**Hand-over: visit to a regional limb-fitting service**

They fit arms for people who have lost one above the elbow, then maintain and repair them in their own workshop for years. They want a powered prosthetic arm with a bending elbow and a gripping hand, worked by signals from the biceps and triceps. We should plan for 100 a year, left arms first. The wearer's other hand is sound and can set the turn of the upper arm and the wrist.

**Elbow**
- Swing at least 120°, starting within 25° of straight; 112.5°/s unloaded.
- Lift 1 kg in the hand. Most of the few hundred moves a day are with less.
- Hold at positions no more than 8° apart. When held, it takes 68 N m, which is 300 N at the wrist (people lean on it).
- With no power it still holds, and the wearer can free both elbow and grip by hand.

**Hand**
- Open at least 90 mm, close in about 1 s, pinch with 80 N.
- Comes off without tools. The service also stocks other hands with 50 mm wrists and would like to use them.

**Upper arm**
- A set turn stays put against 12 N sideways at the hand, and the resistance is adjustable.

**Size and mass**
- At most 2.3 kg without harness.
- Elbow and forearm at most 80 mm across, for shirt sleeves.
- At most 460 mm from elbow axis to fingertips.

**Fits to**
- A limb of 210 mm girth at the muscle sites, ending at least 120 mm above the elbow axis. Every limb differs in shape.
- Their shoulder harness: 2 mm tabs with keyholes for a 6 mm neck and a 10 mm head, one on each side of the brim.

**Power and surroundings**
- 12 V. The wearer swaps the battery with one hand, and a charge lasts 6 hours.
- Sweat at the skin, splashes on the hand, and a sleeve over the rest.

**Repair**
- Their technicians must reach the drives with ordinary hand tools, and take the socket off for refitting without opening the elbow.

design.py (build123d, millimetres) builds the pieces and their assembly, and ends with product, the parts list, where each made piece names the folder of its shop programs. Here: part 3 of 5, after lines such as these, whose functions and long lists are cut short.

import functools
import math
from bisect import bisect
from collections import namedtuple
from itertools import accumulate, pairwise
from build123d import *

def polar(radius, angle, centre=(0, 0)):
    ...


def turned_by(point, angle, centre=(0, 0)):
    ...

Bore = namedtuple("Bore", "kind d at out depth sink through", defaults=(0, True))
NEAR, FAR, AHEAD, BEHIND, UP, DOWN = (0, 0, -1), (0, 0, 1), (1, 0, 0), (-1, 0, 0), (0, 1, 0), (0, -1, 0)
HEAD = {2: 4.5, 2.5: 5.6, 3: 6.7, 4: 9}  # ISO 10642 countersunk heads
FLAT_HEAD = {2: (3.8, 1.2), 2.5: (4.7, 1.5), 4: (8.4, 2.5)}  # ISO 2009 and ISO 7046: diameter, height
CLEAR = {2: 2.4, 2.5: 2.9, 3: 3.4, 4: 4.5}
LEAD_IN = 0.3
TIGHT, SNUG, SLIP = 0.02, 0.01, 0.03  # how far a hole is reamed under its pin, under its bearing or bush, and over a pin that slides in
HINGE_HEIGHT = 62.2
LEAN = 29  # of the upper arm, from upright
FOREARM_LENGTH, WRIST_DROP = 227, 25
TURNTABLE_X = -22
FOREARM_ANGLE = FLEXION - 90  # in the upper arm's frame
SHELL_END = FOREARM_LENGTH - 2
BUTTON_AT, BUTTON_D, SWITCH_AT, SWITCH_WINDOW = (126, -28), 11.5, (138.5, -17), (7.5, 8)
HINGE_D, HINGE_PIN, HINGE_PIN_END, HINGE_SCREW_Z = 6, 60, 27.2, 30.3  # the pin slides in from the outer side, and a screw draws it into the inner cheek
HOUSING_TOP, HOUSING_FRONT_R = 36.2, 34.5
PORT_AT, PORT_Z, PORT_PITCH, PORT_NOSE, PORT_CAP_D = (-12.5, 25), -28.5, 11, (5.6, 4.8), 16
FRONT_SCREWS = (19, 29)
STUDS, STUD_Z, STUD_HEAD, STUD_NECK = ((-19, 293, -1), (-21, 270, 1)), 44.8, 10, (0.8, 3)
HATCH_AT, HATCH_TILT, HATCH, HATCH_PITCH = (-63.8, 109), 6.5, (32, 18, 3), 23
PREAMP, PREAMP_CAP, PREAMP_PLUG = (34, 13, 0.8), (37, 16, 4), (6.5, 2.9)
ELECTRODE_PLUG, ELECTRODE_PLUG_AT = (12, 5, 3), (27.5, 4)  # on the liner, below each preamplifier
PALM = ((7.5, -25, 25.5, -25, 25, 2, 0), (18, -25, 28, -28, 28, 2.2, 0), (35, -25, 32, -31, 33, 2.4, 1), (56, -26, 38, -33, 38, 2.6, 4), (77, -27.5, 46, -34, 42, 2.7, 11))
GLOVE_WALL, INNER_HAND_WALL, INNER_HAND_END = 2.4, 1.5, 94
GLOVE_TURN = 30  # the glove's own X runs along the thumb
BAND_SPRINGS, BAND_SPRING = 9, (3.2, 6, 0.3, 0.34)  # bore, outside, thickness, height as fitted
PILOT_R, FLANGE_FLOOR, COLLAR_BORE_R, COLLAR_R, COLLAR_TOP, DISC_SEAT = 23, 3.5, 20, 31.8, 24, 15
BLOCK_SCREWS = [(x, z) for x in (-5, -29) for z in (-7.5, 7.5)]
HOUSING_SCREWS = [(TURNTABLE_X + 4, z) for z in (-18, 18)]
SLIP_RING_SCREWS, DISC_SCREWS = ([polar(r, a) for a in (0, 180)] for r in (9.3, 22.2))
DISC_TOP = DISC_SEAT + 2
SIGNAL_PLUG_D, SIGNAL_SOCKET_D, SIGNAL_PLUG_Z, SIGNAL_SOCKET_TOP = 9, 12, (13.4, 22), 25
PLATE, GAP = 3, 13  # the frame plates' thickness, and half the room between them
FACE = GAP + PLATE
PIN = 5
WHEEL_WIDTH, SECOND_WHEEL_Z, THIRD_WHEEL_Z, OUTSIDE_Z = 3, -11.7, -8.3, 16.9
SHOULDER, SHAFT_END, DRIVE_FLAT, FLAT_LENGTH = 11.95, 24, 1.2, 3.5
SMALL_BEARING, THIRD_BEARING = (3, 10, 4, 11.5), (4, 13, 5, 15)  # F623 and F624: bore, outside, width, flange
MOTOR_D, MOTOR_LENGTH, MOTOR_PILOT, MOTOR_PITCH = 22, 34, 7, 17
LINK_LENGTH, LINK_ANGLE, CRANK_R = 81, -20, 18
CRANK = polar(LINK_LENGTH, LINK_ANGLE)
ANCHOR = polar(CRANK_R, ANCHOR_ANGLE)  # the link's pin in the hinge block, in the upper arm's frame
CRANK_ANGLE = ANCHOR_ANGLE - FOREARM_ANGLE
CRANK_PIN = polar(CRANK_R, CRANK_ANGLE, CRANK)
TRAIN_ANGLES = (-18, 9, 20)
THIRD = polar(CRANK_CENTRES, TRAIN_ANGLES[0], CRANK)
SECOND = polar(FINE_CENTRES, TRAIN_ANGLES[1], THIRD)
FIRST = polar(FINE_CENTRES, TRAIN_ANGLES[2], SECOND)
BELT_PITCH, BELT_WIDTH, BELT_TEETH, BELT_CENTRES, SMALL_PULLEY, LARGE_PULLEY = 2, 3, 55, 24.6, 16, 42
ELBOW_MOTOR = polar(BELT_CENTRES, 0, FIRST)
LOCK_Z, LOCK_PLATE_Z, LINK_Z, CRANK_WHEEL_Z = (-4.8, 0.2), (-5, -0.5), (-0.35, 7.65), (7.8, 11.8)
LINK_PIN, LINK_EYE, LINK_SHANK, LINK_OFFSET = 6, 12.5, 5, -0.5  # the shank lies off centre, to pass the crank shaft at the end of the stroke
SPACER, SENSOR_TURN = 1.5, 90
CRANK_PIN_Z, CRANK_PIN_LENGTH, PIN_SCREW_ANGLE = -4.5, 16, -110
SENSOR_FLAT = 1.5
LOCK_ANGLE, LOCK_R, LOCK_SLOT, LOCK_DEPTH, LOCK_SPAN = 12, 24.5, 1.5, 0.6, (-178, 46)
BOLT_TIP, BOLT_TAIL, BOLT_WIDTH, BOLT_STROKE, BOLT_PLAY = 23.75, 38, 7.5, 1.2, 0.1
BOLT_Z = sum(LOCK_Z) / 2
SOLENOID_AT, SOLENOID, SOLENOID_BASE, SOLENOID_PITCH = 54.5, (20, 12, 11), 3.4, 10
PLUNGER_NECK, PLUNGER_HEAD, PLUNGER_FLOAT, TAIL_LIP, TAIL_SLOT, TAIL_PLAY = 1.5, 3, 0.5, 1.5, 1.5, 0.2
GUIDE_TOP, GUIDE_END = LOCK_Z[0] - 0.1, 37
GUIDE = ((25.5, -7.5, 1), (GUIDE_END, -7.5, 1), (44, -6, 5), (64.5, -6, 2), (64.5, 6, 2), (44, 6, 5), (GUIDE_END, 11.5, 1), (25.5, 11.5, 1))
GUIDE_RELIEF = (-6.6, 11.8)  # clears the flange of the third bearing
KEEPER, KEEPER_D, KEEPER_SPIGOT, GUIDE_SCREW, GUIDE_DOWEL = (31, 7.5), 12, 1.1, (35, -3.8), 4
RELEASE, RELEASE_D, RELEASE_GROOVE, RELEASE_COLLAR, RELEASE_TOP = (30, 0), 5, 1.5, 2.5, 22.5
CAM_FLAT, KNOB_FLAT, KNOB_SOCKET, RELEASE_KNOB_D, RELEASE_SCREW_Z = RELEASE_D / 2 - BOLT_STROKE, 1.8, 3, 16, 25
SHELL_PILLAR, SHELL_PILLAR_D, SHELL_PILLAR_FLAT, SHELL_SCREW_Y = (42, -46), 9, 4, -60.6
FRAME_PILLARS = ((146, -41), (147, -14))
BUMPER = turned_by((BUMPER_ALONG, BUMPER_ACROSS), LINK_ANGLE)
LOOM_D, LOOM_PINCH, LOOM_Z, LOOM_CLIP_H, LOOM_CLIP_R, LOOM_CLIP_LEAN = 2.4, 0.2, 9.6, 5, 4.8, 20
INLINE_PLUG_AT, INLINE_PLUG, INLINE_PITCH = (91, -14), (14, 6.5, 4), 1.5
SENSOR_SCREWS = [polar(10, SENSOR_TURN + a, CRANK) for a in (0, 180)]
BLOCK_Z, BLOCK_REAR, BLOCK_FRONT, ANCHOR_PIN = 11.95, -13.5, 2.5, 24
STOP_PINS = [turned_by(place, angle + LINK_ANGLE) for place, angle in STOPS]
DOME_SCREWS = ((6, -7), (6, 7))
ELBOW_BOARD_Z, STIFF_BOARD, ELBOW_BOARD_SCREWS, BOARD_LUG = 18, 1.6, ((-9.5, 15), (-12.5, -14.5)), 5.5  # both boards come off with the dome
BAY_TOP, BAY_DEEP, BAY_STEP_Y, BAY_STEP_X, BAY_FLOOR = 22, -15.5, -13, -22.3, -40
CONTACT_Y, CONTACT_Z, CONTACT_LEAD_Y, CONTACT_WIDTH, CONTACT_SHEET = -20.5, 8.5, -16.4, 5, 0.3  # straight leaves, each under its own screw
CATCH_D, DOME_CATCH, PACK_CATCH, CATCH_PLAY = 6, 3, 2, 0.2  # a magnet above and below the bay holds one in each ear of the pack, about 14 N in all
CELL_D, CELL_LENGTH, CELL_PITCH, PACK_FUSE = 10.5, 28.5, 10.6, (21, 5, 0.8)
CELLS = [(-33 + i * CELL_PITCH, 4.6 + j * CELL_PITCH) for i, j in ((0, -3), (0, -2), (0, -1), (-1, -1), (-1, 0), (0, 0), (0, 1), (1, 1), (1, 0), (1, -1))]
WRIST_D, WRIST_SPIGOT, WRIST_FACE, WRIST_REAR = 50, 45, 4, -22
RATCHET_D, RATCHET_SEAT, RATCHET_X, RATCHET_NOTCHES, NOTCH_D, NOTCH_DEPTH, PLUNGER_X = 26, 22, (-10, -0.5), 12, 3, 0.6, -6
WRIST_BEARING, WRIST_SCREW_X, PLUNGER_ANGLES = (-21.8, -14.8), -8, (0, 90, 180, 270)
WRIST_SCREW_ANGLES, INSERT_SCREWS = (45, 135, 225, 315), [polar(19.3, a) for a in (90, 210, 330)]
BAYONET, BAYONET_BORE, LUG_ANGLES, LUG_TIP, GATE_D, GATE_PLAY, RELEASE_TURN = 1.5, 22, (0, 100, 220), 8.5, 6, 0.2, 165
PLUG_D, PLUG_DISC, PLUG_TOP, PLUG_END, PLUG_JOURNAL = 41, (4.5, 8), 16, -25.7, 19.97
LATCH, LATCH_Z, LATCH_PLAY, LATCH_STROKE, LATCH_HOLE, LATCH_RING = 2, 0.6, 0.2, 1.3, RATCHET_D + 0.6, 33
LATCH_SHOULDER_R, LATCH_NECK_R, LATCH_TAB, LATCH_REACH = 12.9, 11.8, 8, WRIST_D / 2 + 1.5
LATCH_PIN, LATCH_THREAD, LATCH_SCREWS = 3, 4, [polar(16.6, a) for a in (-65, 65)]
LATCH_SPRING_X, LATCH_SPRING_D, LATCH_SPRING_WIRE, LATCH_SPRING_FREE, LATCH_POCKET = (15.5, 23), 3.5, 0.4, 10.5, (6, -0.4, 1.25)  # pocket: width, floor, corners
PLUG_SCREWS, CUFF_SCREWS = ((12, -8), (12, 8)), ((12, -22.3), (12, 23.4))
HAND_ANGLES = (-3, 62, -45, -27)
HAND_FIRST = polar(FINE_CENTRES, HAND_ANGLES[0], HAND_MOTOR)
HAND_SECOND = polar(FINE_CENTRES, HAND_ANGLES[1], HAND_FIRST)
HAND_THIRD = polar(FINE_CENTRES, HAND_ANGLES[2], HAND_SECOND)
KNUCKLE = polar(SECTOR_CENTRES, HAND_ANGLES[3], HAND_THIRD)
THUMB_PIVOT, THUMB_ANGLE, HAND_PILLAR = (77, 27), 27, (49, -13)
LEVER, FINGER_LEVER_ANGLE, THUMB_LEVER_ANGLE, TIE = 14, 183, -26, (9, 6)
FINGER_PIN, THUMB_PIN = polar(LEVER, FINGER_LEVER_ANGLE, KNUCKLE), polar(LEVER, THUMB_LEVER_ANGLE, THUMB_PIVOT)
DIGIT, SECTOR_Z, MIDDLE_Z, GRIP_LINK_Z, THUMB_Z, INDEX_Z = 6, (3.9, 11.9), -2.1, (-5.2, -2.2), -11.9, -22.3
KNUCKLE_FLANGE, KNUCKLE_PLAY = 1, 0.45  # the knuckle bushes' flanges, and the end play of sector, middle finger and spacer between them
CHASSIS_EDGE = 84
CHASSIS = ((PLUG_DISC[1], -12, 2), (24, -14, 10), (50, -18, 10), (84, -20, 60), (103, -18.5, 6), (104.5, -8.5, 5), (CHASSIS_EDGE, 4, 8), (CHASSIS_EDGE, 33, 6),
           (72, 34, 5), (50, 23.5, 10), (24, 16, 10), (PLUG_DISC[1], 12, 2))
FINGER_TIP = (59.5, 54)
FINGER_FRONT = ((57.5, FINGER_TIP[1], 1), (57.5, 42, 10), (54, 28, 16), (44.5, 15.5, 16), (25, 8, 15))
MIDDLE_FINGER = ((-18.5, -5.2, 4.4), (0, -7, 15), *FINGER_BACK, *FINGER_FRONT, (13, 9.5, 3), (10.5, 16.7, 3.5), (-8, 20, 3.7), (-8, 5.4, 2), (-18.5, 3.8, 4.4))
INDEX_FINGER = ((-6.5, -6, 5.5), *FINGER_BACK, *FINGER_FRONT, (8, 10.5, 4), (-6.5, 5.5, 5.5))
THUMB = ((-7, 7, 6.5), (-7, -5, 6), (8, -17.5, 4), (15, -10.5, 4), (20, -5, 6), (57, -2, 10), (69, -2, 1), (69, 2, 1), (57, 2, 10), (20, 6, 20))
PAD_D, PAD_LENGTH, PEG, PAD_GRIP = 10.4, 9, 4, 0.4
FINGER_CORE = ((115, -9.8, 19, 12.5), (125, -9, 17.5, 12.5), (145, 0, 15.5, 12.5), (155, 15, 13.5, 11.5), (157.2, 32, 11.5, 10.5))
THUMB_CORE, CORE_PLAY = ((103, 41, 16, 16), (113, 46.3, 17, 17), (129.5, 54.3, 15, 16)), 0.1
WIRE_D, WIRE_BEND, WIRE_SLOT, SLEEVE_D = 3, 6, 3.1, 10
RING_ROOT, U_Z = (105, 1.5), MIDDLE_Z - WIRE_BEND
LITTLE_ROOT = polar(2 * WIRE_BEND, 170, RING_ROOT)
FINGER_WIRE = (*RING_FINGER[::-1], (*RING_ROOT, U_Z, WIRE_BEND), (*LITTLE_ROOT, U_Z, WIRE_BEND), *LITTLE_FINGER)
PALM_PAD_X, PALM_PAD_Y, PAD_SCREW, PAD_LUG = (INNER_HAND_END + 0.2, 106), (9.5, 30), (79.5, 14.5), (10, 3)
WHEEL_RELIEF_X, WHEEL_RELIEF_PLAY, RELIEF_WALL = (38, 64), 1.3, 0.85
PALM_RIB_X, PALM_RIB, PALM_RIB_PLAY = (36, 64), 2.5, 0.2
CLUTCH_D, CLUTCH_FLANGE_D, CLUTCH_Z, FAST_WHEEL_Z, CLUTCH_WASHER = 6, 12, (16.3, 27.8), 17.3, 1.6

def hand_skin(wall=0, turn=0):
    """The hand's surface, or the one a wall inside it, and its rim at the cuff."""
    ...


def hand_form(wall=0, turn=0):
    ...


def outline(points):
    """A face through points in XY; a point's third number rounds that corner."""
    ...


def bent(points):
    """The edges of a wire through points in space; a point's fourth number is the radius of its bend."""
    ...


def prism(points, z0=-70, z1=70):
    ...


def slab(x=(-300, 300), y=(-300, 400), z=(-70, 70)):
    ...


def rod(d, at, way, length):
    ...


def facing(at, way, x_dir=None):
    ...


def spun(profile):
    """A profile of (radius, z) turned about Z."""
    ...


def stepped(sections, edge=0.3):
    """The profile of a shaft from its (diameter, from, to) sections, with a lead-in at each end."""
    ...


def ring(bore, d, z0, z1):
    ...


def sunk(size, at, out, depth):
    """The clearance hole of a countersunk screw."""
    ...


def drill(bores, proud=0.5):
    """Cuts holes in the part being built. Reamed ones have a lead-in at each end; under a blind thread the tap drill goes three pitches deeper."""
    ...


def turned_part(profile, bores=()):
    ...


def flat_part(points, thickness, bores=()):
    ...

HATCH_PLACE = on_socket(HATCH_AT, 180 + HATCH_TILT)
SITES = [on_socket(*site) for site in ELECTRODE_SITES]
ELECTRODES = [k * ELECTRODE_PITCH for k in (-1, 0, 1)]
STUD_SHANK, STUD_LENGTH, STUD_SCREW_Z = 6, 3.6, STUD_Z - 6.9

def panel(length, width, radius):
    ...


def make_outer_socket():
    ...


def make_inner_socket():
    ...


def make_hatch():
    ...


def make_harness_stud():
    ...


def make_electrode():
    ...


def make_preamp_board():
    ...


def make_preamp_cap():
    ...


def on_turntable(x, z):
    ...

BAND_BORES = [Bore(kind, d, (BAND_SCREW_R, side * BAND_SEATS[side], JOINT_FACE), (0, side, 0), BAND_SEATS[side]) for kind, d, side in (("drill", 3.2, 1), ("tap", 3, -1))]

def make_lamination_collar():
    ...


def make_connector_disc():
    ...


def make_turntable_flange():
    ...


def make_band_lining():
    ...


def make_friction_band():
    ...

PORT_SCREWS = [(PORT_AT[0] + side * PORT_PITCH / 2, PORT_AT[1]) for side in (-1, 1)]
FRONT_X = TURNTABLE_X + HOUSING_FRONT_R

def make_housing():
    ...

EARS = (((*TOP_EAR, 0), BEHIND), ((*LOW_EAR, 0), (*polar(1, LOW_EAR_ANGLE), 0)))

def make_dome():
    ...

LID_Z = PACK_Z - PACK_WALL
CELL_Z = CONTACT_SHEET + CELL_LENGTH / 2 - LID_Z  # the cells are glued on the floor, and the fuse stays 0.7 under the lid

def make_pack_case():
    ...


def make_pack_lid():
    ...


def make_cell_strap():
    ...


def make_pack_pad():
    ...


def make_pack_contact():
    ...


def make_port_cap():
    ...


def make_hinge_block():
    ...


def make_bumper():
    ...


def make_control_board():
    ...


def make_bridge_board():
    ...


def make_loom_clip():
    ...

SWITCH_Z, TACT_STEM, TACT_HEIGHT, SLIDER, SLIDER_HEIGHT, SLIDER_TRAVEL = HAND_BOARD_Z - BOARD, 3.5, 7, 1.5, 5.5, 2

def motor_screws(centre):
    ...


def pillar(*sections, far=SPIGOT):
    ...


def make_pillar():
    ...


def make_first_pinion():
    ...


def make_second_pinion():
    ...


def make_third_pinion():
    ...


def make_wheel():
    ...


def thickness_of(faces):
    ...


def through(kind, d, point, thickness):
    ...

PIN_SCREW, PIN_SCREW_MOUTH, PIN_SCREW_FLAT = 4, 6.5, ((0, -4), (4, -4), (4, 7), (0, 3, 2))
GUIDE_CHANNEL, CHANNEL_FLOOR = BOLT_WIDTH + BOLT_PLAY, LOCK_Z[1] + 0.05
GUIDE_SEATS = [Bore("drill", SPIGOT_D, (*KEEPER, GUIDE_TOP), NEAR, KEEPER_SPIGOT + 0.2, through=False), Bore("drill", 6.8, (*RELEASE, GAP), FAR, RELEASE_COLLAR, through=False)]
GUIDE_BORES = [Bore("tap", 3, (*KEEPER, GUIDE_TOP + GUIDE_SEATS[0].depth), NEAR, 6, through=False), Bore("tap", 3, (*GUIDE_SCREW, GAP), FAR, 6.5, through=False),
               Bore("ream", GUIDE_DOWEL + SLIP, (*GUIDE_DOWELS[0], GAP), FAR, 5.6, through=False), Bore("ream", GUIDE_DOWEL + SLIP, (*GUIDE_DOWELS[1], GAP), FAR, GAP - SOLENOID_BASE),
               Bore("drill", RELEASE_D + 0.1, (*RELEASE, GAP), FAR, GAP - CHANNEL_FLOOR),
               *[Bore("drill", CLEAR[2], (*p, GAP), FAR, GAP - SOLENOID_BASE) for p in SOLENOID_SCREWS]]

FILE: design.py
# The keeper holds the bolt in its channel, and ties the guide to the frame's cover
KEEPER_PROFILE = [(max(r, CLEAR[3] / 2), z) for r, z in pillar((KEEPER_D, -GAP, GUIDE_TOP), far=KEEPER_SPIGOT)]


def make_lock_guide():
    with BuildPart() as guide:
        add(prism(GUIDE, GUIDE_TOP, GAP))
        add(slab(x=(GUIDE_END, 70), z=(-10, SOLENOID_BASE)), mode=Mode.SUBTRACT)
        add(slab(y=(-GUIDE_CHANNEL / 2, GUIDE_CHANNEL / 2), z=(-10, CHANNEL_FLOOR)), mode=Mode.SUBTRACT)
        add(slab(y=(-20, GUIDE_RELIEF[0]), z=(GUIDE_RELIEF[1], 20)), mode=Mode.SUBTRACT)
        drill(GUIDE_SEATS + GUIDE_BORES)
    return guide.part


CAM_END, COLLAR_Z = LOCK_Z[1] - RELEASE_GROOVE + 0.15, (GAP - RELEASE_COLLAR + 0.05, GAP - 0.05)
RELEASE_SHAFT = stepped([(RELEASE_D, CAM_END, COLLAR_Z[0]), (6.5, *COLLAR_Z), (RELEASE_D, COLLAR_Z[1], RELEASE_TOP)], 0.2)
RELEASE_FLATS = ((CAM_FLAT, (CAM_END - 1, LOCK_Z[1] + 0.5)), (KNOB_FLAT, (RELEASE_TOP - KNOB_SOCKET - 0.3, RELEASE_TOP + 1)))
RELEASE_BORES = [Bore("tap", 2, (0, 0, RELEASE_TOP), FAR, 4.5, through=False)]


def make_release_cam():
    with BuildPart() as cam:
        add(spun(RELEASE_SHAFT))
        add([slab(x=(flat, 5), z=z) for flat, z in RELEASE_FLATS], mode=Mode.SUBTRACT)
        drill(RELEASE_BORES)
    return cam.part


def make_release_knob():
    foot, plate, top = RELEASE_TOP - KNOB_SOCKET, (24, 26.3), 32
    with BuildPart() as knob:
        add([rod(8, (0, 0, foot), FAR, top - foot), rod(RELEASE_KNOB_D, (0, 0, plate[0]), FAR, thickness_of(plate))])
        with BuildSketch(Plane.XY.offset(plate[1])):
            SlotOverall(RELEASE_KNOB_D - 0.5, 3.5)
        extrude(amount=top - plate[1])
        fillet(knob.edges().group_by(Axis.Z)[-1], 0.6)
        add(rod(RELEASE_D + 0.3, (0, 0, RELEASE_TOP), NEAR, KNOB_SOCKET) & slab(x=(-5, KNOB_FLAT + 0.05)), mode=Mode.SUBTRACT)
        with Locations((0, 0, top)):
            CounterBoreHole(CLEAR[2] / 2, 2.3, top - RELEASE_SCREW_Z)
    return knob.part


def make_bolt_keeper():
    return turned_part(KEEPER_PROFILE)


SPRING_WIRE, SPRING_D, SPRING_FREE, SPRING_FITTED = 0.3, 5, 12, SOLENOID_AT - SOLENOID[0] / 2 - BOLT_TAIL


def make_lock_spring():
    return turned_part(ring(SPRING_D - 2 * SPRING_WIRE, SPRING_D, 0, SPRING_FITTED))


# ---- Wrist: Z is the hand's X
def radial(r, angle, z):
    return (*polar(r, angle), z), (*polar(1, angle), 0)


WRIST_BORE = RATCHET_D / 2 + 0.04
WRIST_COLLAR = [(16.4, WRIST_REAR), (WRIST_SPIGOT / 2 - 0.5, WRIST_REAR), (WRIST_SPIGOT / 2, WRIST_REAR + 0.5), (WRIST_SPIGOT / 2, SHELL_END - FOREARM_LENGTH),
                (WRIST_D / 2, SHELL_END - FOREARM_LENGTH), (WRIST_D / 2, WRIST_FACE - 0.4), (WRIST_D / 2 - 0.4, WRIST_FACE), (21, WRIST_FACE), (21, LATCH_Z), (WRIST_BORE + 0.5, LATCH_Z),
                (WRIST_BORE, LATCH_Z - 0.5), (WRIST_BORE, WRIST_BEARING[1]), (16, WRIST_BEARING[1]), (16, WRIST_REAR + 0.4)]
WRIST_COLLAR_BORES = [*[Bore("tap", 4, *radial(WRIST_SPIGOT / 2, a, WRIST_SCREW_X), 6.2, through=False) for a in WRIST_SCREW_ANGLES],
                      *[Bore("tap", 4, *radial(WRIST_SPIGOT / 2, a, PLUNGER_X), WRIST_SPIGOT / 2 - 12) for a in PLUNGER_ANGLES],
                      *[Bore("tap", 2.5, (*p, WRIST_REAR), NEAR, 6.5, through=False) for p in INSERT_SCREWS],
                      *[Bore("tap", 2, (*p, LATCH_Z), FAR, LATCH_THREAD + 1, through=False) for p in LATCH_SCREWS]]
BAYONET_REAR, INSERT_FLOOR, INSERT_D = WRIST_REAR - BAYONET, PLUG_END - 0.7, 44
INSERT_REAR = INSERT_FLOOR - 2.5
COUPLING = ring(10, INSERT_D, INSERT_REAR, BAYONET_REAR)[:3] + [(15.5, BAYONET_REAR), (15.5, INSERT_FLOOR), (5, INSERT_FLOOR)]
COUPLING_BORES = [sunk(2.5, (*p, INSERT_REAR), NEAR, BAYONET_REAR - INSERT_REAR) for p in INSERT_SCREWS]
GATE_R, LUG_GROOVE_R, LUG_GROOVE = LUG_TIP - GATE_PLAY + GATE_D / 2, LUG_TIP - GATE_PLAY, (BAYONET_REAR - 0.1, WRIST_BEARING[0])
GATES = [polar(GATE_R, a - RELEASE_TURN) for a in LUG_ANGLES]
JOURNAL_R, RATCHET_SEAT_R, LATCH_GROOVE = PLUG_JOURNAL / 2, RATCHET_SEAT / 2 + 0.02, (LATCH_Z - LATCH_PLAY, PLUG_DISC[0])

PLUG = [(4, PLUG_END), (JOURNAL_R - 0.5, PLUG_END), (JOURNAL_R, PLUG_END + 0.5), (JOURNAL_R, LUG_GROOVE[0]), (LUG_GROOVE_R, LUG_GROOVE[0]), (LUG_GROOVE_R, LUG_GROOVE[1]),
        (JOURNAL_R, LUG_GROOVE[1]), (JOURNAL_R, WRIST_BEARING[1]), (RATCHET_SEAT_R - 0.3, WRIST_BEARING[1]), (RATCHET_SEAT_R, WRIST_BEARING[1] + 0.3), (RATCHET_SEAT_R, RATCHET_X[1]),
        (LATCH_SHOULDER_R, RATCHET_X[1]), (LATCH_SHOULDER_R, LATCH_GROOVE[0]), *[(LATCH_NECK_R, z) for z in LATCH_GROOVE],
        (PLUG_D / 2, PLUG_DISC[0]), (PLUG_D / 2, PLUG_TOP - 0.5), (PLUG_D / 2 - 0.5, PLUG_TOP), (4, PLUG_TOP)]
PLUG_BORES = [Bore("tap", 3, (side * GAP, y, x), (side, 0, 0), 6.5, through=False) for x, y in PLUG_SCREWS for side in (-1, 1)]
PLUG_BORES += [Bore("tap", 2, *radial(PLUG_D / 2, math.copysign(90, y), x), 5, through=False) for x, y in CUFF_SCREWS]
NOTCH_R, NOTCH_END = RATCHET_D / 2 + NOTCH_D / 2 - NOTCH_DEPTH, PLUNGER_X + 2.5
PLUG_LEAD_WAY = (4, PLUG_TOP - 4)


def make_wrist_collar():
    width, floor, corner = LATCH_POCKET
    with BuildPart() as collar:
        add(spun(WRIST_COLLAR))
        add(slab((-WRIST_D, 0), (-LATCH_TAB / 2 - LATCH_PLAY, LATCH_TAB / 2 + LATCH_PLAY), (LATCH_Z, 10)), mode=Mode.SUBTRACT)
        with BuildSketch(Plane.XY.offset(floor)):
            RectangleRounded(LATCH_SPRING_X[1], width, corner, align=(Align.MIN, Align.CENTER))
        extrude(amount=WRIST_FACE - floor, mode=Mode.SUBTRACT)
        drill(WRIST_COLLAR_BORES)
    return collar.part


def make_wrist_latch():
    """The ends of its two slots are its stops."""
    slots = [(x - LATCH_STROKE / 2, y) for x, y in LATCH_SCREWS]
    with BuildPart() as latch:
        with BuildSketch():
            with Locations((-LATCH_STROKE, 0)):
                Circle(LATCH_RING / 2)
            with Locations(*slots):
                SlotCenterToCenter(LATCH_STROKE, LATCH_PIN + 3.6)
            RectangleRounded(LATCH_REACH, LATCH_TAB, 1.5, align=(Align.MAX, Align.CENTER))
            Rectangle(LATCH_SPRING_X[0], LATCH_SPRING_D + 2, align=(Align.MIN, Align.CENTER))  # the spring's seat, and its tongue
            RectangleRounded(LATCH_SPRING_X[0] + 4, 1.6, 0.5, align=(Align.MIN, Align.CENTER))
            with Locations((-LATCH_STROKE, 0)):
                Circle(LATCH_HOLE / 2, mode=Mode.SUBTRACT)
            with Locations(*slots):
                SlotOverall(LATCH_PIN + LATCH_STROKE, LATCH_PIN + LATCH_PLAY, mode=Mode.SUBTRACT)
        extrude(amount=LATCH)
    return latch.part


def make_latch_spring():
    return turned_part(ring(LATCH_SPRING_D - 2 * LATCH_SPRING_WIRE, LATCH_SPRING_D, 0, thickness_of(LATCH_SPRING_X)))


def make_coupling_insert():
    return turned_part(COUPLING, COUPLING_BORES)


def make_wrist_plug():
    with BuildPart() as plug:
        add(spun(PLUG))
        add([slab(x=(side * GAP, side * 30), z=(PLUG_DISC[1], 30)) for side in (-1, 1)], mode=Mode.SUBTRACT)  # flats for the chassis plates
        add(slab(x=(0, 30), y=(-PLUG_LEAD_WAY[0] / 2, PLUG_LEAD_WAY[0] / 2), z=(PLUG_LEAD_WAY[1], 30)), mode=Mode.SUBTRACT)
        with BuildSketch(Plane.XY.offset(PLUG_END)):
            with Locations(*GATES):
                Circle(GATE_D / 2)
        extrude(amount=LUG_GROOVE[0] - PLUG_END, mode=Mode.SUBTRACT)
        drill(PLUG_BORES)
    return plug.part


def ratchet_profile(stock=0):
    """The long chamfer pushes the latch aside and lifts the balls as the hand is plugged in."""
    (rear, front), inner, outer = RATCHET_X, RATCHET_SEAT / 2 - stock, RATCHET_D / 2 + stock
    return [(inner, rear), (RATCHET_D / 2 - 1.3, rear), (outer, rear + 2 * (1.3 + stock)), (outer, front), (inner + LEAD_IN + stock, front), (inner, front - LEAD_IN - stock)]


def make_ratchet_ring():
    with BuildPart() as ratchet:
        add(spun(ratchet_profile()))
        with BuildSketch(Plane.XY.offset(RATCHET_X[0])):
            with PolarLocations(NOTCH_R, RATCHET_NOTCHES):
                Circle(NOTCH_D / 2)
        extrude(amount=NOTCH_END - RATCHET_X[0], mode=Mode.SUBTRACT)
    return ratchet.part


def make_bayonet_ring():
    with BuildPart() as bayonet:
        with BuildSketch():
            Circle(INSERT_D / 2)
            Circle(BAYONET_BORE / 2, mode=Mode.SUBTRACT)
            with Locations(*[polar(GATE_R, a) for a in LUG_ANGLES]):
                Circle(GATE_D / 2 - GATE_PLAY)
            with Locations(*INSERT_SCREWS):
                Circle(CLEAR[2.5] / 2, mode=Mode.SUBTRACT)
        extrude(amount=BAYONET)
    return bayonet.part


# ---- Hand
MIDDLE_BORES = [through("ream", d - TIGHT, p, DIGIT) for d, p in ((PIN, (0, 0)), (4, TIE), (4, polar(LEVER, FINGER_LEVER_ANGLE)))]
INDEX_BORES = MIDDLE_BORES[:2]
WIRE_ROOTS = [(x - KNUCKLE[0], y - KNUCKLE[1]) for x, y in (RING_ROOT, LITTLE_ROOT)]
THUMB_BORES = [through("ream", d, p, DIGIT) for d, p in ((8 - SNUG, (0, 0)), (4 - TIGHT, polar(LEVER, THUMB_LEVER_ANGLE - THUMB_ANGLE)))]
FINGER_SPACER = ring(PIN + 0.1, 8, SECTOR_Z[1] - 2 * (GAP - KNUCKLE_FLANGE) + KNUCKLE_PLAY, MIDDLE_Z)


def wire_slot():
    with BuildSketch() as slot:
        SlotCenterPoint([(a + b) / 2 for a, b in zip(*WIRE_ROOTS)], WIRE_ROOTS[0], WIRE_SLOT)
    return slot.face()


def make_middle_finger():
    with BuildPart() as finger:
        with BuildSketch():
            add(outline(MIDDLE_FINGER))
            add(wire_slot(), mode=Mode.SUBTRACT)
        extrude(amount=DIGIT)
        drill(MIDDLE_BORES)
    return finger.part


def make_index_finger():
    return flat_part(INDEX_FINGER, DIGIT, INDEX_BORES)


def make_thumb():
    return flat_part(THUMB, DIGIT, THUMB_BORES)


def make_finger_spacer():
    return turned_part(FINGER_SPACER)


def make_finger_pad():
    with BuildPart() as pad:
        Cylinder(PAD_D / 2, PAD_LENGTH, align=(Align.CENTER, Align.CENTER, Align.MAX))
        Sphere(PAD_D / 2)
        Box(DIGIT - PAD_GRIP, PEG - PAD_GRIP, PAD_LENGTH, align=(Align.CENTER, Align.CENTER, Align.MAX), mode=Mode.SUBTRACT)
    return pad.part


def digit_core(stations, z, slot):
    """An oval loft along a digit, with a slot that is open toward its back."""
    with BuildPart() as core:
        for k, (x, y, thick, wide) in enumerate(stations):
            along = Vector(stations[min(k + 1, len(stations) - 1)][:2]) - Vector(stations[max(k - 1, 0)][:2])
            with BuildSketch(Plane((x, y, z + DIGIT / 2), FAR, along)):
                Ellipse(wide / 2, thick / 2)
        loft()
        add(slot, mode=Mode.SUBTRACT)
    return core.part


def make_finger_core():
    slot = prism([FINGER_FRONT[0][:2], *FINGER_FRONT[1:], (8, 10.5), (8, -30), (90, -30), (90, FINGER_TIP[1])], MIDDLE_Z - CORE_PLAY, MIDDLE_Z + DIGIT + CORE_PLAY)
    return digit_core(FINGER_CORE, MIDDLE_Z, Pos(KNUCKLE) * slot)


def make_thumb_core():
    slot = prism([THUMB[4][:2], THUMB[5], THUMB[6][:2], (THUMB[6][0], 20), (THUMB[4][0], 20)], THUMB_Z - CORE_PLAY, THUMB_Z + DIGIT + CORE_PLAY)
    return digit_core(THUMB_CORE, THUMB_Z, Pos(THUMB_PIVOT) * Rot(0, 0, THUMB_ANGLE) * slot)


def swept(edges, d, bore=0):
    with BuildPart() as part:
        with BuildSketch(Plane(edges[0] @ 0, z_dir=edges[0] % 0)):
            Circle(d / 2)
            if bore:
                Circle(bore / 2, mode=Mode.SUBTRACT)
        sweep(path=Wire(edges))
    return part.part


def make_finger_wire():
    return swept(bent(FINGER_WIRE), WIRE_D)


def finger_sleeve(finger, bare):
    """It starts so far from the finger's root."""
    root, ahead = (Vector(p[:3]) for p in finger[:2])
    return swept(bent([tuple(root + (ahead - root).normalized() * bare), *finger[1:]]), SLEEVE_D, WIRE_D + 0.05)


def make_palm_pad():
    """Bridges the shell's mouth between fingers and thumb, where a handle bears."""
    (x, y), (wide, thick) = PAD_SCREW, PAD_LUG
    with BuildPart() as pad:
        add(hand_form(GLOVE_WALL + 0.05) & slab(PALM_PAD_X, PALM_PAD_Y))
        add([slab((90, 97), z=(THUMB_Z - 1, MIDDLE_Z + 0.6)), slab(y=(24, 40), z=(-40, MIDDLE_Z)), slab((98, 120), (0, 20), (27, 50)), slab(y=(0, 12), z=(27, 50))], mode=Mode.SUBTRACT)  # room for lever, thumb and wire
        for side in (-1, 1):  # a shoulder on each plate's edge, and a lug outside it
            add(slab((CHASSIS_EDGE, PALM_PAD_X[0] + 0.5), (y - wide / 2, y + wide / 2), (side * (GAP + 0.2), side * (FACE + thick))))
            add(prism([(x - wide / 2, y - wide / 2, 4), (CHASSIS_EDGE, y - wide / 2), (CHASSIS_EDGE, y + wide / 2), (x - wide / 2, y + wide / 2, 4)], side * FACE, side * (FACE + thick)))
        drill([Bore("drill", CLEAR[3], (x, y, side * (FACE + thick)), (0, 0, side), thick) for side in (-1, 1)])
    return pad.part


def make_inner_hand():
    cuff = [(PLUG_D / 2 + 0.1, PLUG_DISC[0]), (WRIST_D / 2, PLUG_DISC[0], 0.8), (WRIST_D / 2, PALM[0][0] - 0.2, 0.8), (22, PALM[0][0] - 0.2), (22, PLUG_DISC[1] + 1), (PLUG_D / 2 + 0.1, PLUG_DISC[1] + 1)]
    palm, wheel = (HAND_SECOND[1], 70), (SECOND_WHEEL_Z - WHEEL_RELIEF_PLAY, SECOND_WHEEL_Z + WHEEL_WIDTH + WHEEL_RELIEF_PLAY)
    with BuildPart() as hand:
        add(hand_form(GLOVE_WALL + 0.05) & slab(x=(PLUG_DISC[1], INNER_HAND_END)))
        add(hand_form(GLOVE_WALL + INNER_HAND_WALL), mode=Mode.SUBTRACT)
        add(hand_form(GLOVE_WALL + RELIEF_WALL) & slab(WHEEL_RELIEF_X, palm, wheel), mode=Mode.SUBTRACT)
        for side in (-1, 1):
            add((hand_form(GLOVE_WALL + RELIEF_WALL) & slab(PALM_RIB_X, palm, (side * (FACE - PALM_RIB), side * FACE))) - Pos(0, PALM_RIB_PLAY) * prism(CHASSIS))
        add([slab((THUMB_PIVOT[0] - 3, 120), (THUMB_PIVOT[1], 70), (THUMB_Z - 1.5, THUMB_Z + DIGIT + 1.5)), slab((KNUCKLE[0] - 9, 120), (-40, -2), (-40, -FACE + 1)),
             slab((THUMB_PIVOT[0] + 8, 120), (THUMB_PIVOT[1], 70), (GAP - 0.5, FACE + 1))], mode=Mode.SUBTRACT)  # the thumb, the index finger's hub and the chassis pass
        add(Rot(0, 90, 0) * turned_part(cuff))
        for x, y in CUFF_SCREWS:
            out = UP if y > 0 else DOWN
            add(rod(5.6, (x, y, 0), -Vector(out), abs(y) - PLUG_D / 2 - 0.1))
            drill([sunk(2, (x, y, 0), out, 3)], 2)
    return hand.part


def make_glove():
    (outside, cuff), (inside, lining) = (hand_skin(wall, GLOVE_TURN) for wall in (0, GLOVE_WALL))
    with BuildPart() as glove:
        add(Solid(Shell([*outside, *inside, Face(cuff, [lining])])).fix())
    return glove.part


# ---- Bought parts
def screw(d, length, head, drive_z, key=0, slot=0):
    """head: the head's profile from the shank to the axis. key: the width of a hexagon socket; slot: that of a slot; with neither, a cross recess."""
    with BuildPart() as part:
        add(turned_part([(0, -length), (0.4 * d, -length), (d / 2, 0.1 * d - length), *head]))
        with BuildSketch(Plane.XY.offset(drive_z)):
            if key:
                RegularPolygon(key / 2, 6, major_radius=False)
            elif slot:
                Rectangle(3 * d, slot)
            else:
                Rectangle(d, 0.25 * d)
                Rectangle(0.25 * d, d)
        extrude(amount=-0.4 * d, mode=Mode.SUBTRACT)
    return part.part


@functools.cache
def sunk_screw(d, length):
    return screw(d, length, [(d / 2, (d - HEAD[d]) / 2), (HEAD[d] / 2, 0), (0, 0)], 0, {2: 1.3, 2.5: 1.5, 3: 2, 4: 2.5}[d])


@functools.cache
def pan_screw(d, length, head=4, high=1.6):
    return screw(d, length, [(d / 2, 0), (head / 2, 0), (head / 2, 0.45 * high), (0.3 * head, high), (0, high)], high)


def make_band_screw():
    return screw(3, 16, [(1.5, 0), (2.75, 0), (2.75, 2.7), (2.5, 3), (0, 3)], 3, 2.5)


def make_latch_screw():
    shoulder = LATCH + 0.1
    return screw(2, LATCH_THREAD, [(1, 0), (LATCH_PIN / 2, 0), (LATCH_PIN / 2, shoulder), (2.5, shoulder), (2.5, shoulder + 1.3), (0, shoulder + 1.3)], shoulder + 1.3, slot=0.5)


@functools.cache
def flat_head_screw(d, length, slot=0):  # ISO 2009 with a slot, ISO 7046 without
    head, high = FLAT_HEAD[d]
    return screw(d, length, [(d / 2, -high), (head / 2, (head - d) / 2 - high), (head / 2, 0), (0, 0)], 0, slot=slot)


@functools.cache
def flange_screw(length):  # ISO 7380-2, M3
    return screw(3, length, [(1.5, 0), (3.45, 0), (3.45, 0.6), (2.6, 0.7), (1.4, 1.65), (0, 1.65)], 1.65, 2)


@functools.cache
def set_screw(d, length):
    return screw(d, length, [(d / 2, 0), (0, 0)], 0, {2: 0.9, 2.5: 1.3}[d])


@functools.cache
def hex_nut(d, flats, high):
    bevel = 0.06 * flats
    with BuildPart() as nut:
        with BuildSketch():
            RegularPolygon(flats / 2, 6, major_radius=False)
        extrude(amount=high)
        add(spun([(d / 2, 0), (flats / 2, 0), (0.6 * flats, bevel), (0.6 * flats, high - bevel), (flats / 2, high), (d / 2, high)]), mode=Mode.INTERSECT)
    return nut.part


@functools.cache
def disc_spring(bore, d, thick, high):
    return turned_part([(bore / 2, high - thick), (d / 2, 0), (d / 2, thick), (bore / 2, high)])


HINGE_THREAD = 6


def make_hinge_pin():
    return turned_part(stepped([(HINGE_D, -HINGE_PIN, 0)], 0.6), [Bore("tap", 3, (0, 0, 0), FAR, HINGE_THREAD, through=False)])


@functools.cache
def dowel(d, length):
    return turned_part(stepped([(d, 0, length)], d / 10))


@functools.cache
def sleeve(bore, d, z0, z1):
    return turned_part(ring(bore, d, z0, z1))


@functools.cache
def flanged(bore, d, length, flange, thick):
    """A bush, or a bearing's outer ring, whose flange seats on z = 0."""
    return turned_part([(bore / 2, -thick), (flange / 2, -thick), (flange / 2, 0), (d / 2, 0), (d / 2, length - thick - 0.3), (d / 2 - 0.2, length - thick), (bore / 2, length - thick)])


def bearing_rings(bore, d, width, flange):
    """The outer and the inner ring of a flanged ball bearing."""
    split = bore + 0.4 * (d - bore)
    return flanged(split + 0.1, d, width, flange, 1), sleeve(bore, split, -1, width - 1)


BUSH_PLAY = 0.04  # E10, once pressed in
MOTOR_SHAFT, MOTOR_THREAD = SHAFT_END - GAP, 3.5


def make_motor():  # the hand's has its backlock inside the same case
    return turned_part([(0, -MOTOR_LENGTH), (MOTOR_D / 2 - 0.8, -MOTOR_LENGTH), (MOTOR_D / 2, 0.8 - MOTOR_LENGTH), (MOTOR_D / 2, 0), (MOTOR_PILOT / 2, 0), (MOTOR_PILOT / 2, 1.5),
                        (1.52, 1.5), (1.52, 4 - MOTOR_LENGTH), (0, 4 - MOTOR_LENGTH)],
                       [Bore("tap", 2, (*p, 0), FAR, MOTOR_THREAD, through=False) for p in motor_screws((0, 0))])


def make_rotor():
    with BuildPart() as rotor:
        add(spun(stepped([(3, 4.05 - MOTOR_LENGTH, MOTOR_SHAFT)], 0.2)))
        add(slab(x=(DRIVE_FLAT, 5), z=(MOTOR_SHAFT - FLAT_LENGTH, 20)), mode=Mode.SUBTRACT)
    return rotor.part


PULLEY_BORE, PULLEY_HUB, PULLEY_SCREW, PULLEY_SCREW_Z = 3.01, 9, 3, SHAFT_END - FLAT_LENGTH / 2 - OUTSIDE_Z
BELT_BACK, BELT_LAND, BELT_TOOTH = 0.376, 0.254, ((0.216, 0.706), (0.481, 0.471), (0.6, 0))  # GT2
LARGE_R, SMALL_R = (teeth * BELT_PITCH / math.tau for teeth in (LARGE_PULLEY, SMALL_PULLEY))
BELT_SLOPE = math.degrees(math.asin((LARGE_R - SMALL_R) / BELT_CENTRES))
BELT_RUN = BELT_CENTRES * math.cos(math.radians(BELT_SLOPE))
LARGE_PULLEY_TURN = 90 - BELT_SLOPE + 180 / LARGE_PULLEY
SMALL_PULLEY_TURN = 90 - BELT_SLOPE - math.degrees((BELT_PITCH / 2 - BELT_RUN) / SMALL_R)

LARGE_SCREW_ANGLE = TRAIN_ANGLES[2] + 180 - LARGE_PULLEY_TURN


def on_belt(along, out):
    """A point of the belt, clockwise from the top of the large pulley, and outside the pitch line."""
    wrap = SMALL_R * math.radians(180 - 2 * BELT_SLOPE)
    if along < BELT_RUN:
        return turned_by((along, LARGE_R + out), -BELT_SLOPE)
    if along < BELT_RUN + wrap:
        return polar(SMALL_R + out, 90 - BELT_SLOPE - math.degrees((along - BELT_RUN) / SMALL_R), (BELT_CENTRES, 0))
    if along < 2 * BELT_RUN + wrap:
        return turned_by((2 * BELT_RUN + wrap - along, -LARGE_R - out), BELT_SLOPE)
    return polar(LARGE_R + out, BELT_SLOPE - 90 - math.degrees((along - 2 * BELT_RUN - wrap) / LARGE_R))


def make_belt():
    tooth = [(-u, deep) for u, deep in BELT_TOOTH[::-1]] + list(BELT_TOOTH)
    with BuildPart() as belt:
        with BuildSketch():
            with BuildLine():
                large, small = (polar(r + BELT_BACK, 90 - BELT_SLOPE, (x, 0)) for r, x in ((LARGE_R, 0), (SMALL_R, BELT_CENTRES)))
                Line(large, small)
                ThreePointArc(small, (BELT_CENTRES + SMALL_R + BELT_BACK, 0), (small[0], -small[1]))
                Line((small[0], -small[1]), (large[0], -large[1]))
                ThreePointArc((large[0], -large[1]), (-LARGE_R - BELT_BACK, 0), large)
            make_face()
            add(outline([on_belt((k + 0.5) * BELT_PITCH + u, -BELT_LAND - deep) for k in range(BELT_TEETH) for u, deep in tooth]), mode=Mode.SUBTRACT)
        extrude(amount=BELT_WIDTH)
    return belt.part


def pulley(teeth, flange=0, screw_angle=0):
    radius = teeth * BELT_PITCH / math.tau - BELT_LAND
    with BuildPart() as part:
        with BuildSketch(Plane.XY.offset(-0.1)):
            Circle(radius)
            with PolarLocations(radius, teeth):
                SlotCenterToCenter(0.3, 1.25, mode=Mode.SUBTRACT)
        extrude(amount=BELT_WIDTH + 0.2)
        add([rod(flange or 8, (0, 0, z), FAR, 0.5) for z in (-0.6, BELT_WIDTH + 0.1)])
        add(rod(PULLEY_HUB, (0, 0, SHAFT_END - OUTSIDE_Z), NEAR, FLAT_LENGTH + 0.1))
        Cylinder(PULLEY_BORE / 2, 20, mode=Mode.SUBTRACT)
        drill([Bore("tap", 2, *radial(PULLEY_HUB / 2, screw_angle, PULLEY_SCREW_Z), PULLEY_HUB / 2)])
    return part.part


SOLENOID_AXIS, PLUNGER_D, PLUNGER_END = SOLENOID_BASE - BOLT_Z, 4, 56


def make_solenoid():
    length, width, height = SOLENOID
    with BuildPart() as solenoid:
        Box(*SOLENOID, align=(Align.CENTER, Align.CENTER, Align.MIN))
        add(slab((1 - length / 2, length / 2 - 1), z=(1.5, height)), mode=Mode.SUBTRACT)
        add(rod(9.6, (1 - length / 2, 0, SOLENOID_AXIS + 0.3), AHEAD, length - 2))  # coil
        add(rod(PLUNGER_D + 0.1, (length / 2, 0, SOLENOID_AXIS), BEHIND, PLUNGER_END + BOLT_STROKE - SOLENOID_AT + length / 2), mode=Mode.SUBTRACT)
        drill([Bore("drill", 2, (side * SOLENOID_PITCH / 2, 0, 0), NEAR, 2, through=False) for side in (-1, 1)])
    return solenoid.part


def make_solenoid_plunger():
    head, neck = (PLUNGER_HEAD, TAIL_PLAY - TAIL_SLOT - TAIL_LIP, -TAIL_LIP), (PLUNGER_NECK, -TAIL_LIP, TAIL_PLAY)
    return turned_part(stepped([head, neck, (PLUNGER_D, TAIL_PLAY, PLUNGER_END - BOLT_TAIL)], 0.2))


def eared(d, height, ears, pitch, thick, bore, hole):
    """A round case on a flange with two ears along X."""
    with BuildPart() as part:
        with BuildSketch():
            SlotCenterToCenter(pitch, ears)
        extrude(amount=thick)
        Cylinder(d / 2, height, align=(Align.CENTER, Align.CENTER, Align.MIN))
        drill([Bore("drill", hole, (side * pitch / 2, 0, thick), FAR, thick) for side in (-1, 1)])
        if bore:
            drill([Bore("drill", bore, (0, 0, height), FAR, height)])
    return part.part


EAR, SLIP_RING_HEIGHT, PORT_FLANGE, PORT_WALL = 1.5, 9.5, 2, 3


def make_angle_sensor():
    return eared(15, 4, 5, math.dist(*SENSOR_SCREWS), EAR, 7.1, 2.2)


def make_angle_sensor_rotor():
    with BuildPart() as rotor:
        add(sleeve(4.04, 7, 0.6, 4))
        add(rod(6, (0, 0, 0.6), FAR, 3.4) & slab(x=(SENSOR_FLAT + 0.02, 5)))
    return rotor.part


def make_slip_ring():
    return eared(12.5, SLIP_RING_HEIGHT, 5, math.dist(*SLIP_RING_SCREWS), EAR, 6.1, 2.2)


def make_slip_ring_rotor():
    return turned_part(stepped([(6, 3, DISC_TOP - FLANGE_FLOOR)]))


def keyed(d, z0, z1):
    """The round nose of a plug, with its flat."""
    return rod(d, (0, 0, z0), FAR, z1 - z0) & slab(x=(-d, 0.42 * d))


def make_turntable_plug():
    with BuildPart() as plug:
        add(keyed(SIGNAL_PLUG_D + 0.04, *SIGNAL_PLUG_Z))
        add(rod(6.06, (0, 0, DISC_TOP), NEAR, 5), mode=Mode.SUBTRACT)
    return plug.part


def make_turntable_socket():
    with BuildPart() as socket:
        add(spun(stepped([(SIGNAL_SOCKET_D + 0.08, DISC_SEAT, DISC_TOP), (15, DISC_TOP, DISC_TOP + 1.5), (SIGNAL_SOCKET_D, DISC_TOP + 1.5, SIGNAL_SOCKET_TOP)])))
        add(keyed(SIGNAL_PLUG_D, *SIGNAL_PLUG_Z), mode=Mode.SUBTRACT)
    return socket.part


def make_loom_plug():
    return flat_part(panel(*INLINE_PLUG[:2], 0.5), INLINE_PLUG[2])


def make_port():
    with BuildPart() as port:
        add(eared(5.5, PORT_FLANGE, 5.5, PORT_PITCH, PORT_FLANGE, 0, 2))
        add(prism(panel(*PORT_NOSE, 1), PORT_FLANGE, PORT_FLANGE + PORT_WALL + 3))
        drill([Bore("drill", 0.9, (*polar(1.4, a), PORT_FLANGE + PORT_WALL + 3), FAR, 3) for a in (45, 135, 225, 315)])
    return port.part


COAX_PIN, COAX_REAR, LEAD_PLUG = PLUG_END + 9, INSERT_REAR - 1.5, (5, 3)  # the lead's plug: across, and how far it goes in and stands out


def make_coaxial_plug():
    with BuildPart() as plug:
        add(spun(stepped([(13, COAX_REAR, INSERT_REAR), (10.08, INSERT_REAR, INSERT_FLOOR), (5, INSERT_FLOOR, COAX_PIN)])))
        add(keyed(LEAD_PLUG[0], COAX_REAR, COAX_REAR + LEAD_PLUG[1]), mode=Mode.SUBTRACT)
    return plug.part


def make_wrist_lead_plug():
    with BuildPart() as plug:
        add(keyed(LEAD_PLUG[0] + 0.04, -LEAD_PLUG[1], LEAD_PLUG[1]))
    return plug.part


def make_coaxial_socket():
    return turned_part([(2.52, PLUG_END), (4.04, PLUG_END), (4.04, COAX_PIN + 3), (0, COAX_PIN + 3), (0, COAX_PIN + 0.5), (2.52, COAX_PIN + 0.5)])


DETENT_LENGTH, DETENT_BALL, DETENT_STROKE = 9, 2.5, 0.8


def make_ball_plunger():
    with BuildPart() as plunger:
        add(spun([(0, -DETENT_LENGTH), (1.7, -DETENT_LENGTH), (2, 0.3 - DETENT_LENGTH), (2, -0.3), (1.7, 0), (1.24, 0), (1.24, -0.15), (1.3, -0.15), (1.3, -5.5), (0, -5.5)]))
        add(slab(y=(-0.3, 0.3), z=(-DETENT_LENGTH, 0.7 - DETENT_LENGTH)), mode=Mode.SUBTRACT)
    return plunger.part


def make_plunger_ball():
    with BuildPart() as ball:
        with Locations((0, 0, DETENT_STROKE - DETENT_BALL / 2)):
            Sphere(DETENT_BALL / 2)
    return ball.part


@functools.cache
def magnet(height):
    return turned_part(stepped([(CATCH_D, 0, height)], 0.15))


def make_cell():
    return turned_part(stepped([(CELL_D, -CELL_LENGTH / 2, CELL_LENGTH / 2)], 0.5))


def make_tact_switch():
    return switch_case((6, 6, 3.5), rod(TACT_STEM + 0.2, (0, 0, 2.2), FAR, 2))


def make_tact_stem():
    return turned_part(stepped([(TACT_STEM - 0.02, 2.7, TACT_HEIGHT)], 0.15))


def make_slide_switch():
    return switch_case((3.6, 9, 3.5), slab((-0.8, 0.8), (-(SLIDER + SLIDER_TRAVEL) / 2, (SLIDER + SLIDER_TRAVEL) / 2), (1, 4)))


def make_slider():
    return flat_part(panel(SLIDER, SLIDER, 0.1), SLIDER_HEIGHT - 1.05)


def switch_case(size, room):
    with BuildPart() as case:
        Box(*size, align=(Align.CENTER, Align.CENTER, Align.MIN))
        add(room, mode=Mode.SUBTRACT)
    return case.part


def make_strain_gauge():
    return flat_part(panel(9, 3.4, 0.3), 0.4)


# ---- Frames
SIDE = Location(Plane((0, 0, HINGE_HEIGHT), x_dir=(-1, 0, 0), z_dir=(0, 1, 0)))
UPPER = SIDE * Rot(0, 0, LEAN)
FORE = UPPER * Rot(0, 0, FOREARM_ANGLE)
HAND = FORE * Pos(FOREARM_LENGTH, -WRIST_DROP, 0)
TURNTABLE = UPPER * Pos(TURNTABLE_X, HOUSING_TOP, 0) * Rot(-90, 0, 0)
WRIST = HAND * Rot(0, 90, 0)
LOCK = FORE * Pos(CRANK) * Rot(0, 0, LOCK_ANGLE)
LINK = FORE * Pos(*polar(CRANK_R, CRANK_ANGLE), LINK_Z[0]) * Rot(0, 0, LINK_ANGLE)
SIDES = (1, -1)  # far, near


def at(point, z=0, turn=0):
    return Pos(*point, z) * Rot(0, 0, turn)


def across(point, z, side):
    """A place at z on the far (1) or near (-1) side, whose own Z points outward."""
    return Pos(*point, side * z) * Rot(0 if side > 0 else 180, 0, 0)


def meshing(toward, teeth):
    """The turn of a wheel whose pinion lies in that direction."""
    return toward + 180 / teeth


def in_series(count, spring):
    """The places of disc springs that face each other by turns, the first with its rim down."""
    return [across((0, 0), (-1) ** k * (k + k % 2) * spring[-1], (-1) ** k) for k in range(count)]


def spot(frame, *point):
    return [round(v, 3) for v in (frame * Pos(*point)).position]


def way(frame, direction):
    return [round(v, 5) for v in (frame * Pos(*direction)).position - frame.position]


TRAINS = ((FORE, (FIRST, SECOND, THIRD), [a + 180 for a in TRAIN_ANGLES[::-1]]), (HAND, (HAND_FIRST, HAND_SECOND, HAND_THIRD), HAND_ANGLES[1:]))
FAST_SHAFTS = [(frame, centres[k]) for frame, centres, _ in TRAINS for k in (0, 1)]
POSTS = [*[(FORE, p) for p in (SHELL_PILLAR, *FRAME_PILLARS)], *[(HAND, p) for p in (HAND_PILLAR, THUMB_PIVOT)]]
STRAPS = [Pos((a[0] + b[0]) / 2, (a[1] + b[1]) / 2, CELL_Z + CELL_LENGTH / 2 if k % 2 == 0 else -LID_Z) * Rot(0, 0, 90 * (a[0] == b[0]))
          for k, (a, b) in enumerate(pairwise(CELLS))]
FUSED = 4  # the strap that is a fuse

THUMB_FRAME = HAND * at(THUMB_PIVOT, THUMB_Z, THUMB_ANGLE)
PADS = (*[HAND * at(KNUCKLE, z) * facing((*FINGER_TIP, DIGIT / 2), UP, FAR) for z in (MIDDLE_Z, INDEX_Z)],
        THUMB_FRAME * facing((69, 0, DIGIT / 2), AHEAD, FAR))
DETENTS = [WRIST * facing(*[radial(RATCHET_D / 2 - NOTCH_DEPTH + DETENT_STROKE, a, PLUNGER_X)[0], radial(1, a + 180, 0)[1]]) for a in PLUNGER_ANGLES]
GRIP_LINK_ANGLE = math.degrees(math.atan2(THUMB_PIN[1] - FINGER_PIN[1], THUMB_PIN[0] - FINGER_PIN[0]))
BUTTON_PLACE, SWITCH_PLACE = (FORE * across(p, -SWITCH_Z, -1) * Rot(0, 0, 90) for p in (BUTTON_AT, SWITCH_AT))
CLUTCH_STACK = FAST_WHEEL_Z + WHEEL_WIDTH
LATCH_SPRING = WRIST * facing((LATCH_SPRING_X[0], 0, LATCH_Z + LATCH / 2), AHEAD)
BAND_SEAT = TURNTABLE * facing(BAND_BORES[0].at, UP)
PULLEYS = (FORE * at(FIRST, OUTSIDE_Z, LARGE_PULLEY_TURN), FORE * at(ELBOW_MOTOR, OUTSIDE_Z, SMALL_PULLEY_TURN))
PULLEY_SCREWS = [place * facing(*radial(DRIVE_FLAT + PULLEY_SCREW, angle, PULLEY_SCREW_Z)) for place, angle in zip(PULLEYS, (LARGE_SCREW_ANGLE, 0))]
PIN_SCREW_PLACE = FORE * Pos(CRANK_PIN) * facing(*radial(LINK_PIN / 2 + PIN_SCREW, PIN_SCREW_ANGLE, sum(LOCK_PLATE_Z) / 2))
LOOM_CLIPS = [FORE * at(BUMPER, side * (GAP - LOOM_CLIP_H / 2) - LOOM_CLIP_H / 2) * Rot(0, 0, LOOM_CLIP_LEAN) for side in SIDES]

if __name__ == "__main__":
    m3, insert, tapping = sunk_screw(3, 8), sleeve(3, 4, -4, 0), pan_screw(2.2, 6.5, 4.2, 1.8)
    stud, electrode, preamp, preamp_cap, contact, pad, strap = make_harness_stud(), make_electrode(), make_preamp_board(), make_preamp_cap(), make_pack_contact(), make_pack_pad(), make_cell_strap()
    cell, loom_clip, post, wheel, finger_pad, motor, rotor = make_cell(), make_loom_clip(), make_pillar(), make_wheel(), make_finger_pad(), make_motor(), make_rotor()
    first, second, third, plunger, ball = make_first_pinion(), make_second_pinion(), make_third_pinion(), make_ball_plunger(), make_plunger_ball()
    bumper, spacer, latch_screw, electrode_plug = make_bumper(), sleeve(2.2, 4, 0, SPACER), make_latch_screw(), flat_part(panel(*ELECTRODE_PLUG[:2], 0.5), ELECTRODE_PLUG[2])
    finger_core, wrist_screw, small_rings, third_rings = make_finger_core(), flat_head_screw(4, 8), bearing_rings(*SMALL_BEARING), bearing_rings(*THIRD_BEARING)
    assembly = Compound(children=[
        UPPER * make_outer_socket(),  # Outer socket-1
        UPPER * make_inner_socket(),  # Inner socket-1
        UPPER * HATCH_PLACE * make_hatch(),  # Hatch-1
        *[UPPER * HATCH_PLACE * Pos(side * HATCH_PITCH / 2, 0, HATCH[2] - 1.5) * tapping for side in SIDES],  # Hatch screw
        *[UPPER * across((x, y), STUD_Z, side) * stud for x, y, side in STUDS],  # Harness stud
        *[UPPER * across((x, y), -STUD_SCREW_Z, -side) * sunk_screw(4, 10) for x, y, side in STUDS],  # Stud screw
        *[UPPER * site * Pos(x, 0, 0) * electrode for site in SITES for x in ELECTRODES],  # Electrode
        *[UPPER * site * Pos(x, 0, PREAMP[2]) * hex_nut(2, 4, 1.6) for site in SITES for x in ELECTRODES],  # Electrode nut
        *[UPPER * site * preamp for site in SITES],  # Preamp board
        *[UPPER * site * preamp_cap for site in SITES],  # Preamp cap
        *[UPPER * site * Pos(ELECTRODE_PLUG_AT) * electrode_plug for site in SITES],  # Electrode plug
        TURNTABLE * make_lamination_collar(),  # Lamination collar-1
        TURNTABLE * make_connector_disc(),  # Connector disc-1
        *[TURNTABLE * Pos(*p, DISC_TOP) * sunk_screw(2, 6) for p in DISC_SCREWS],  # Disc screw
        TURNTABLE * make_turntable_socket(),  # Turntable socket-1
        TURNTABLE * make_turntable_plug(),  # Turntable plug-1
        TURNTABLE * Pos(0, 0, FLANGE_FLOOR) * make_slip_ring_rotor(),  # Slip ring rotor-1
        TURNTABLE * Pos(0, 0, FLANGE_FLOOR) * make_slip_ring(),  # Slip ring-1
        *[TURNTABLE * Pos(*p, FLANGE_FLOOR + EAR) * pan_screw(2, 4) for p in SLIP_RING_SCREWS],  # Slip ring screw
        TURNTABLE * make_friction_band(),  # Friction band-1
        TURNTABLE * make_band_lining(),  # Band lining-1
        *[BAND_SEAT * place * disc_spring(*BAND_SPRING) for place in in_series(BAND_SPRINGS, BAND_SPRING)],  # Band spring
        BAND_SEAT * Pos(0, 0, BAND_SPRINGS * BAND_SPRING[-1]) * make_band_screw(),  # Band screw-1
        TURNTABLE * make_turntable_flange(),  # Turntable flange-1
        *[TURNTABLE * Pos(*on_turntable(*p), FLANGE_FLOOR) * m3 for p in BLOCK_SCREWS + HOUSING_SCREWS],  # Flange screw
        TURNTABLE * sleeve(4.8, 6.2, -7, FLANGE_FLOOR),  # Turntable grommet-1
        UPPER * make_housing(),  # Housing-1
        *[TURNTABLE * Pos(*on_turntable(*p), 0) * insert for p in HOUSING_SCREWS],  # Housing insert
        *[UPPER * facing((FRONT_X - 0.2, y, 0), AHEAD) * flat_head_screw(2.5, 16, 0.6) for y in FRONT_SCREWS],  # Housing screw
        UPPER * across(PORT_AT, -PORT_Z - PORT_WALL - PORT_FLANGE, -1) * make_port(),  # Port-1
        *[UPPER * across(p, -PORT_Z, -1) * flat_head_screw(2, 5) for p in PORT_SCREWS],  # Port screw
        UPPER * across(PORT_AT, -PORT_Z, -1) * make_port_cap(),  # Port cap-1
        UPPER * make_hinge_block(),  # Hinge block-1
        *[UPPER * across((0, 0), -BLOCK_Z, -side) * flanged(HINGE_D + BUSH_PLAY, HINGE_D + 2, 8, 12, 1) for side in SIDES],  # Hinge bush
        UPPER * at(ANCHOR, -ANCHOR_PIN / 2) * dowel(LINK_PIN, ANCHOR_PIN),  # Anchor pin-1
        *[UPPER * at(p, -FACE) * dowel(PIN, 2 * FACE) for p in STOP_PINS],  # Stop pin
        UPPER * across((0, 0), ELBOW_BOARD_Z, 1) * make_bridge_board(),  # Bridge board-1
        UPPER * across((0, 0), ELBOW_BOARD_Z, -1) * make_control_board(),  # Control board-1
        *[UPPER * across(p, ELBOW_BOARD_Z + STIFF_BOARD, side) * tapping for side in SIDES for p in ELBOW_BOARD_SCREWS],  # Board screw
        UPPER * make_dome(),  # Dome-1
        *[UPPER * facing((BAY_DEEP, y, z), BEHIND) * m3 for y, z in DOME_SCREWS],  # Dome screw
        *[UPPER * facing(*ear) * Pos(0, 0, -DOME_CATCH) * magnet(DOME_CATCH) for ear in EARS],  # Dome magnet
        *[UPPER * facing((BAY_STEP_X, CONTACT_Y, side * CONTACT_Z), NEAR, DOWN) * contact for side in SIDES],  # Pack contact
        *[UPPER * facing((BAY_STEP_X - CONTACT_SHEET, CONTACT_Y, side * CONTACT_Z), BEHIND) * tapping for side in SIDES],  # Contact screw
        UPPER * make_pack_case(),  # Pack case-1
        UPPER * make_pack_lid(),  # Pack lid-1
        *[UPPER * at(p, CELL_Z) * cell for p in CELLS],  # Cell
        *[UPPER * place * strap for k, place in enumerate(STRAPS) if k != FUSED],  # Cell strap
        UPPER * STRAPS[FUSED] * flat_part(panel(*PACK_FUSE[:2], 0.5), PACK_FUSE[2]),  # Pack fuse-1
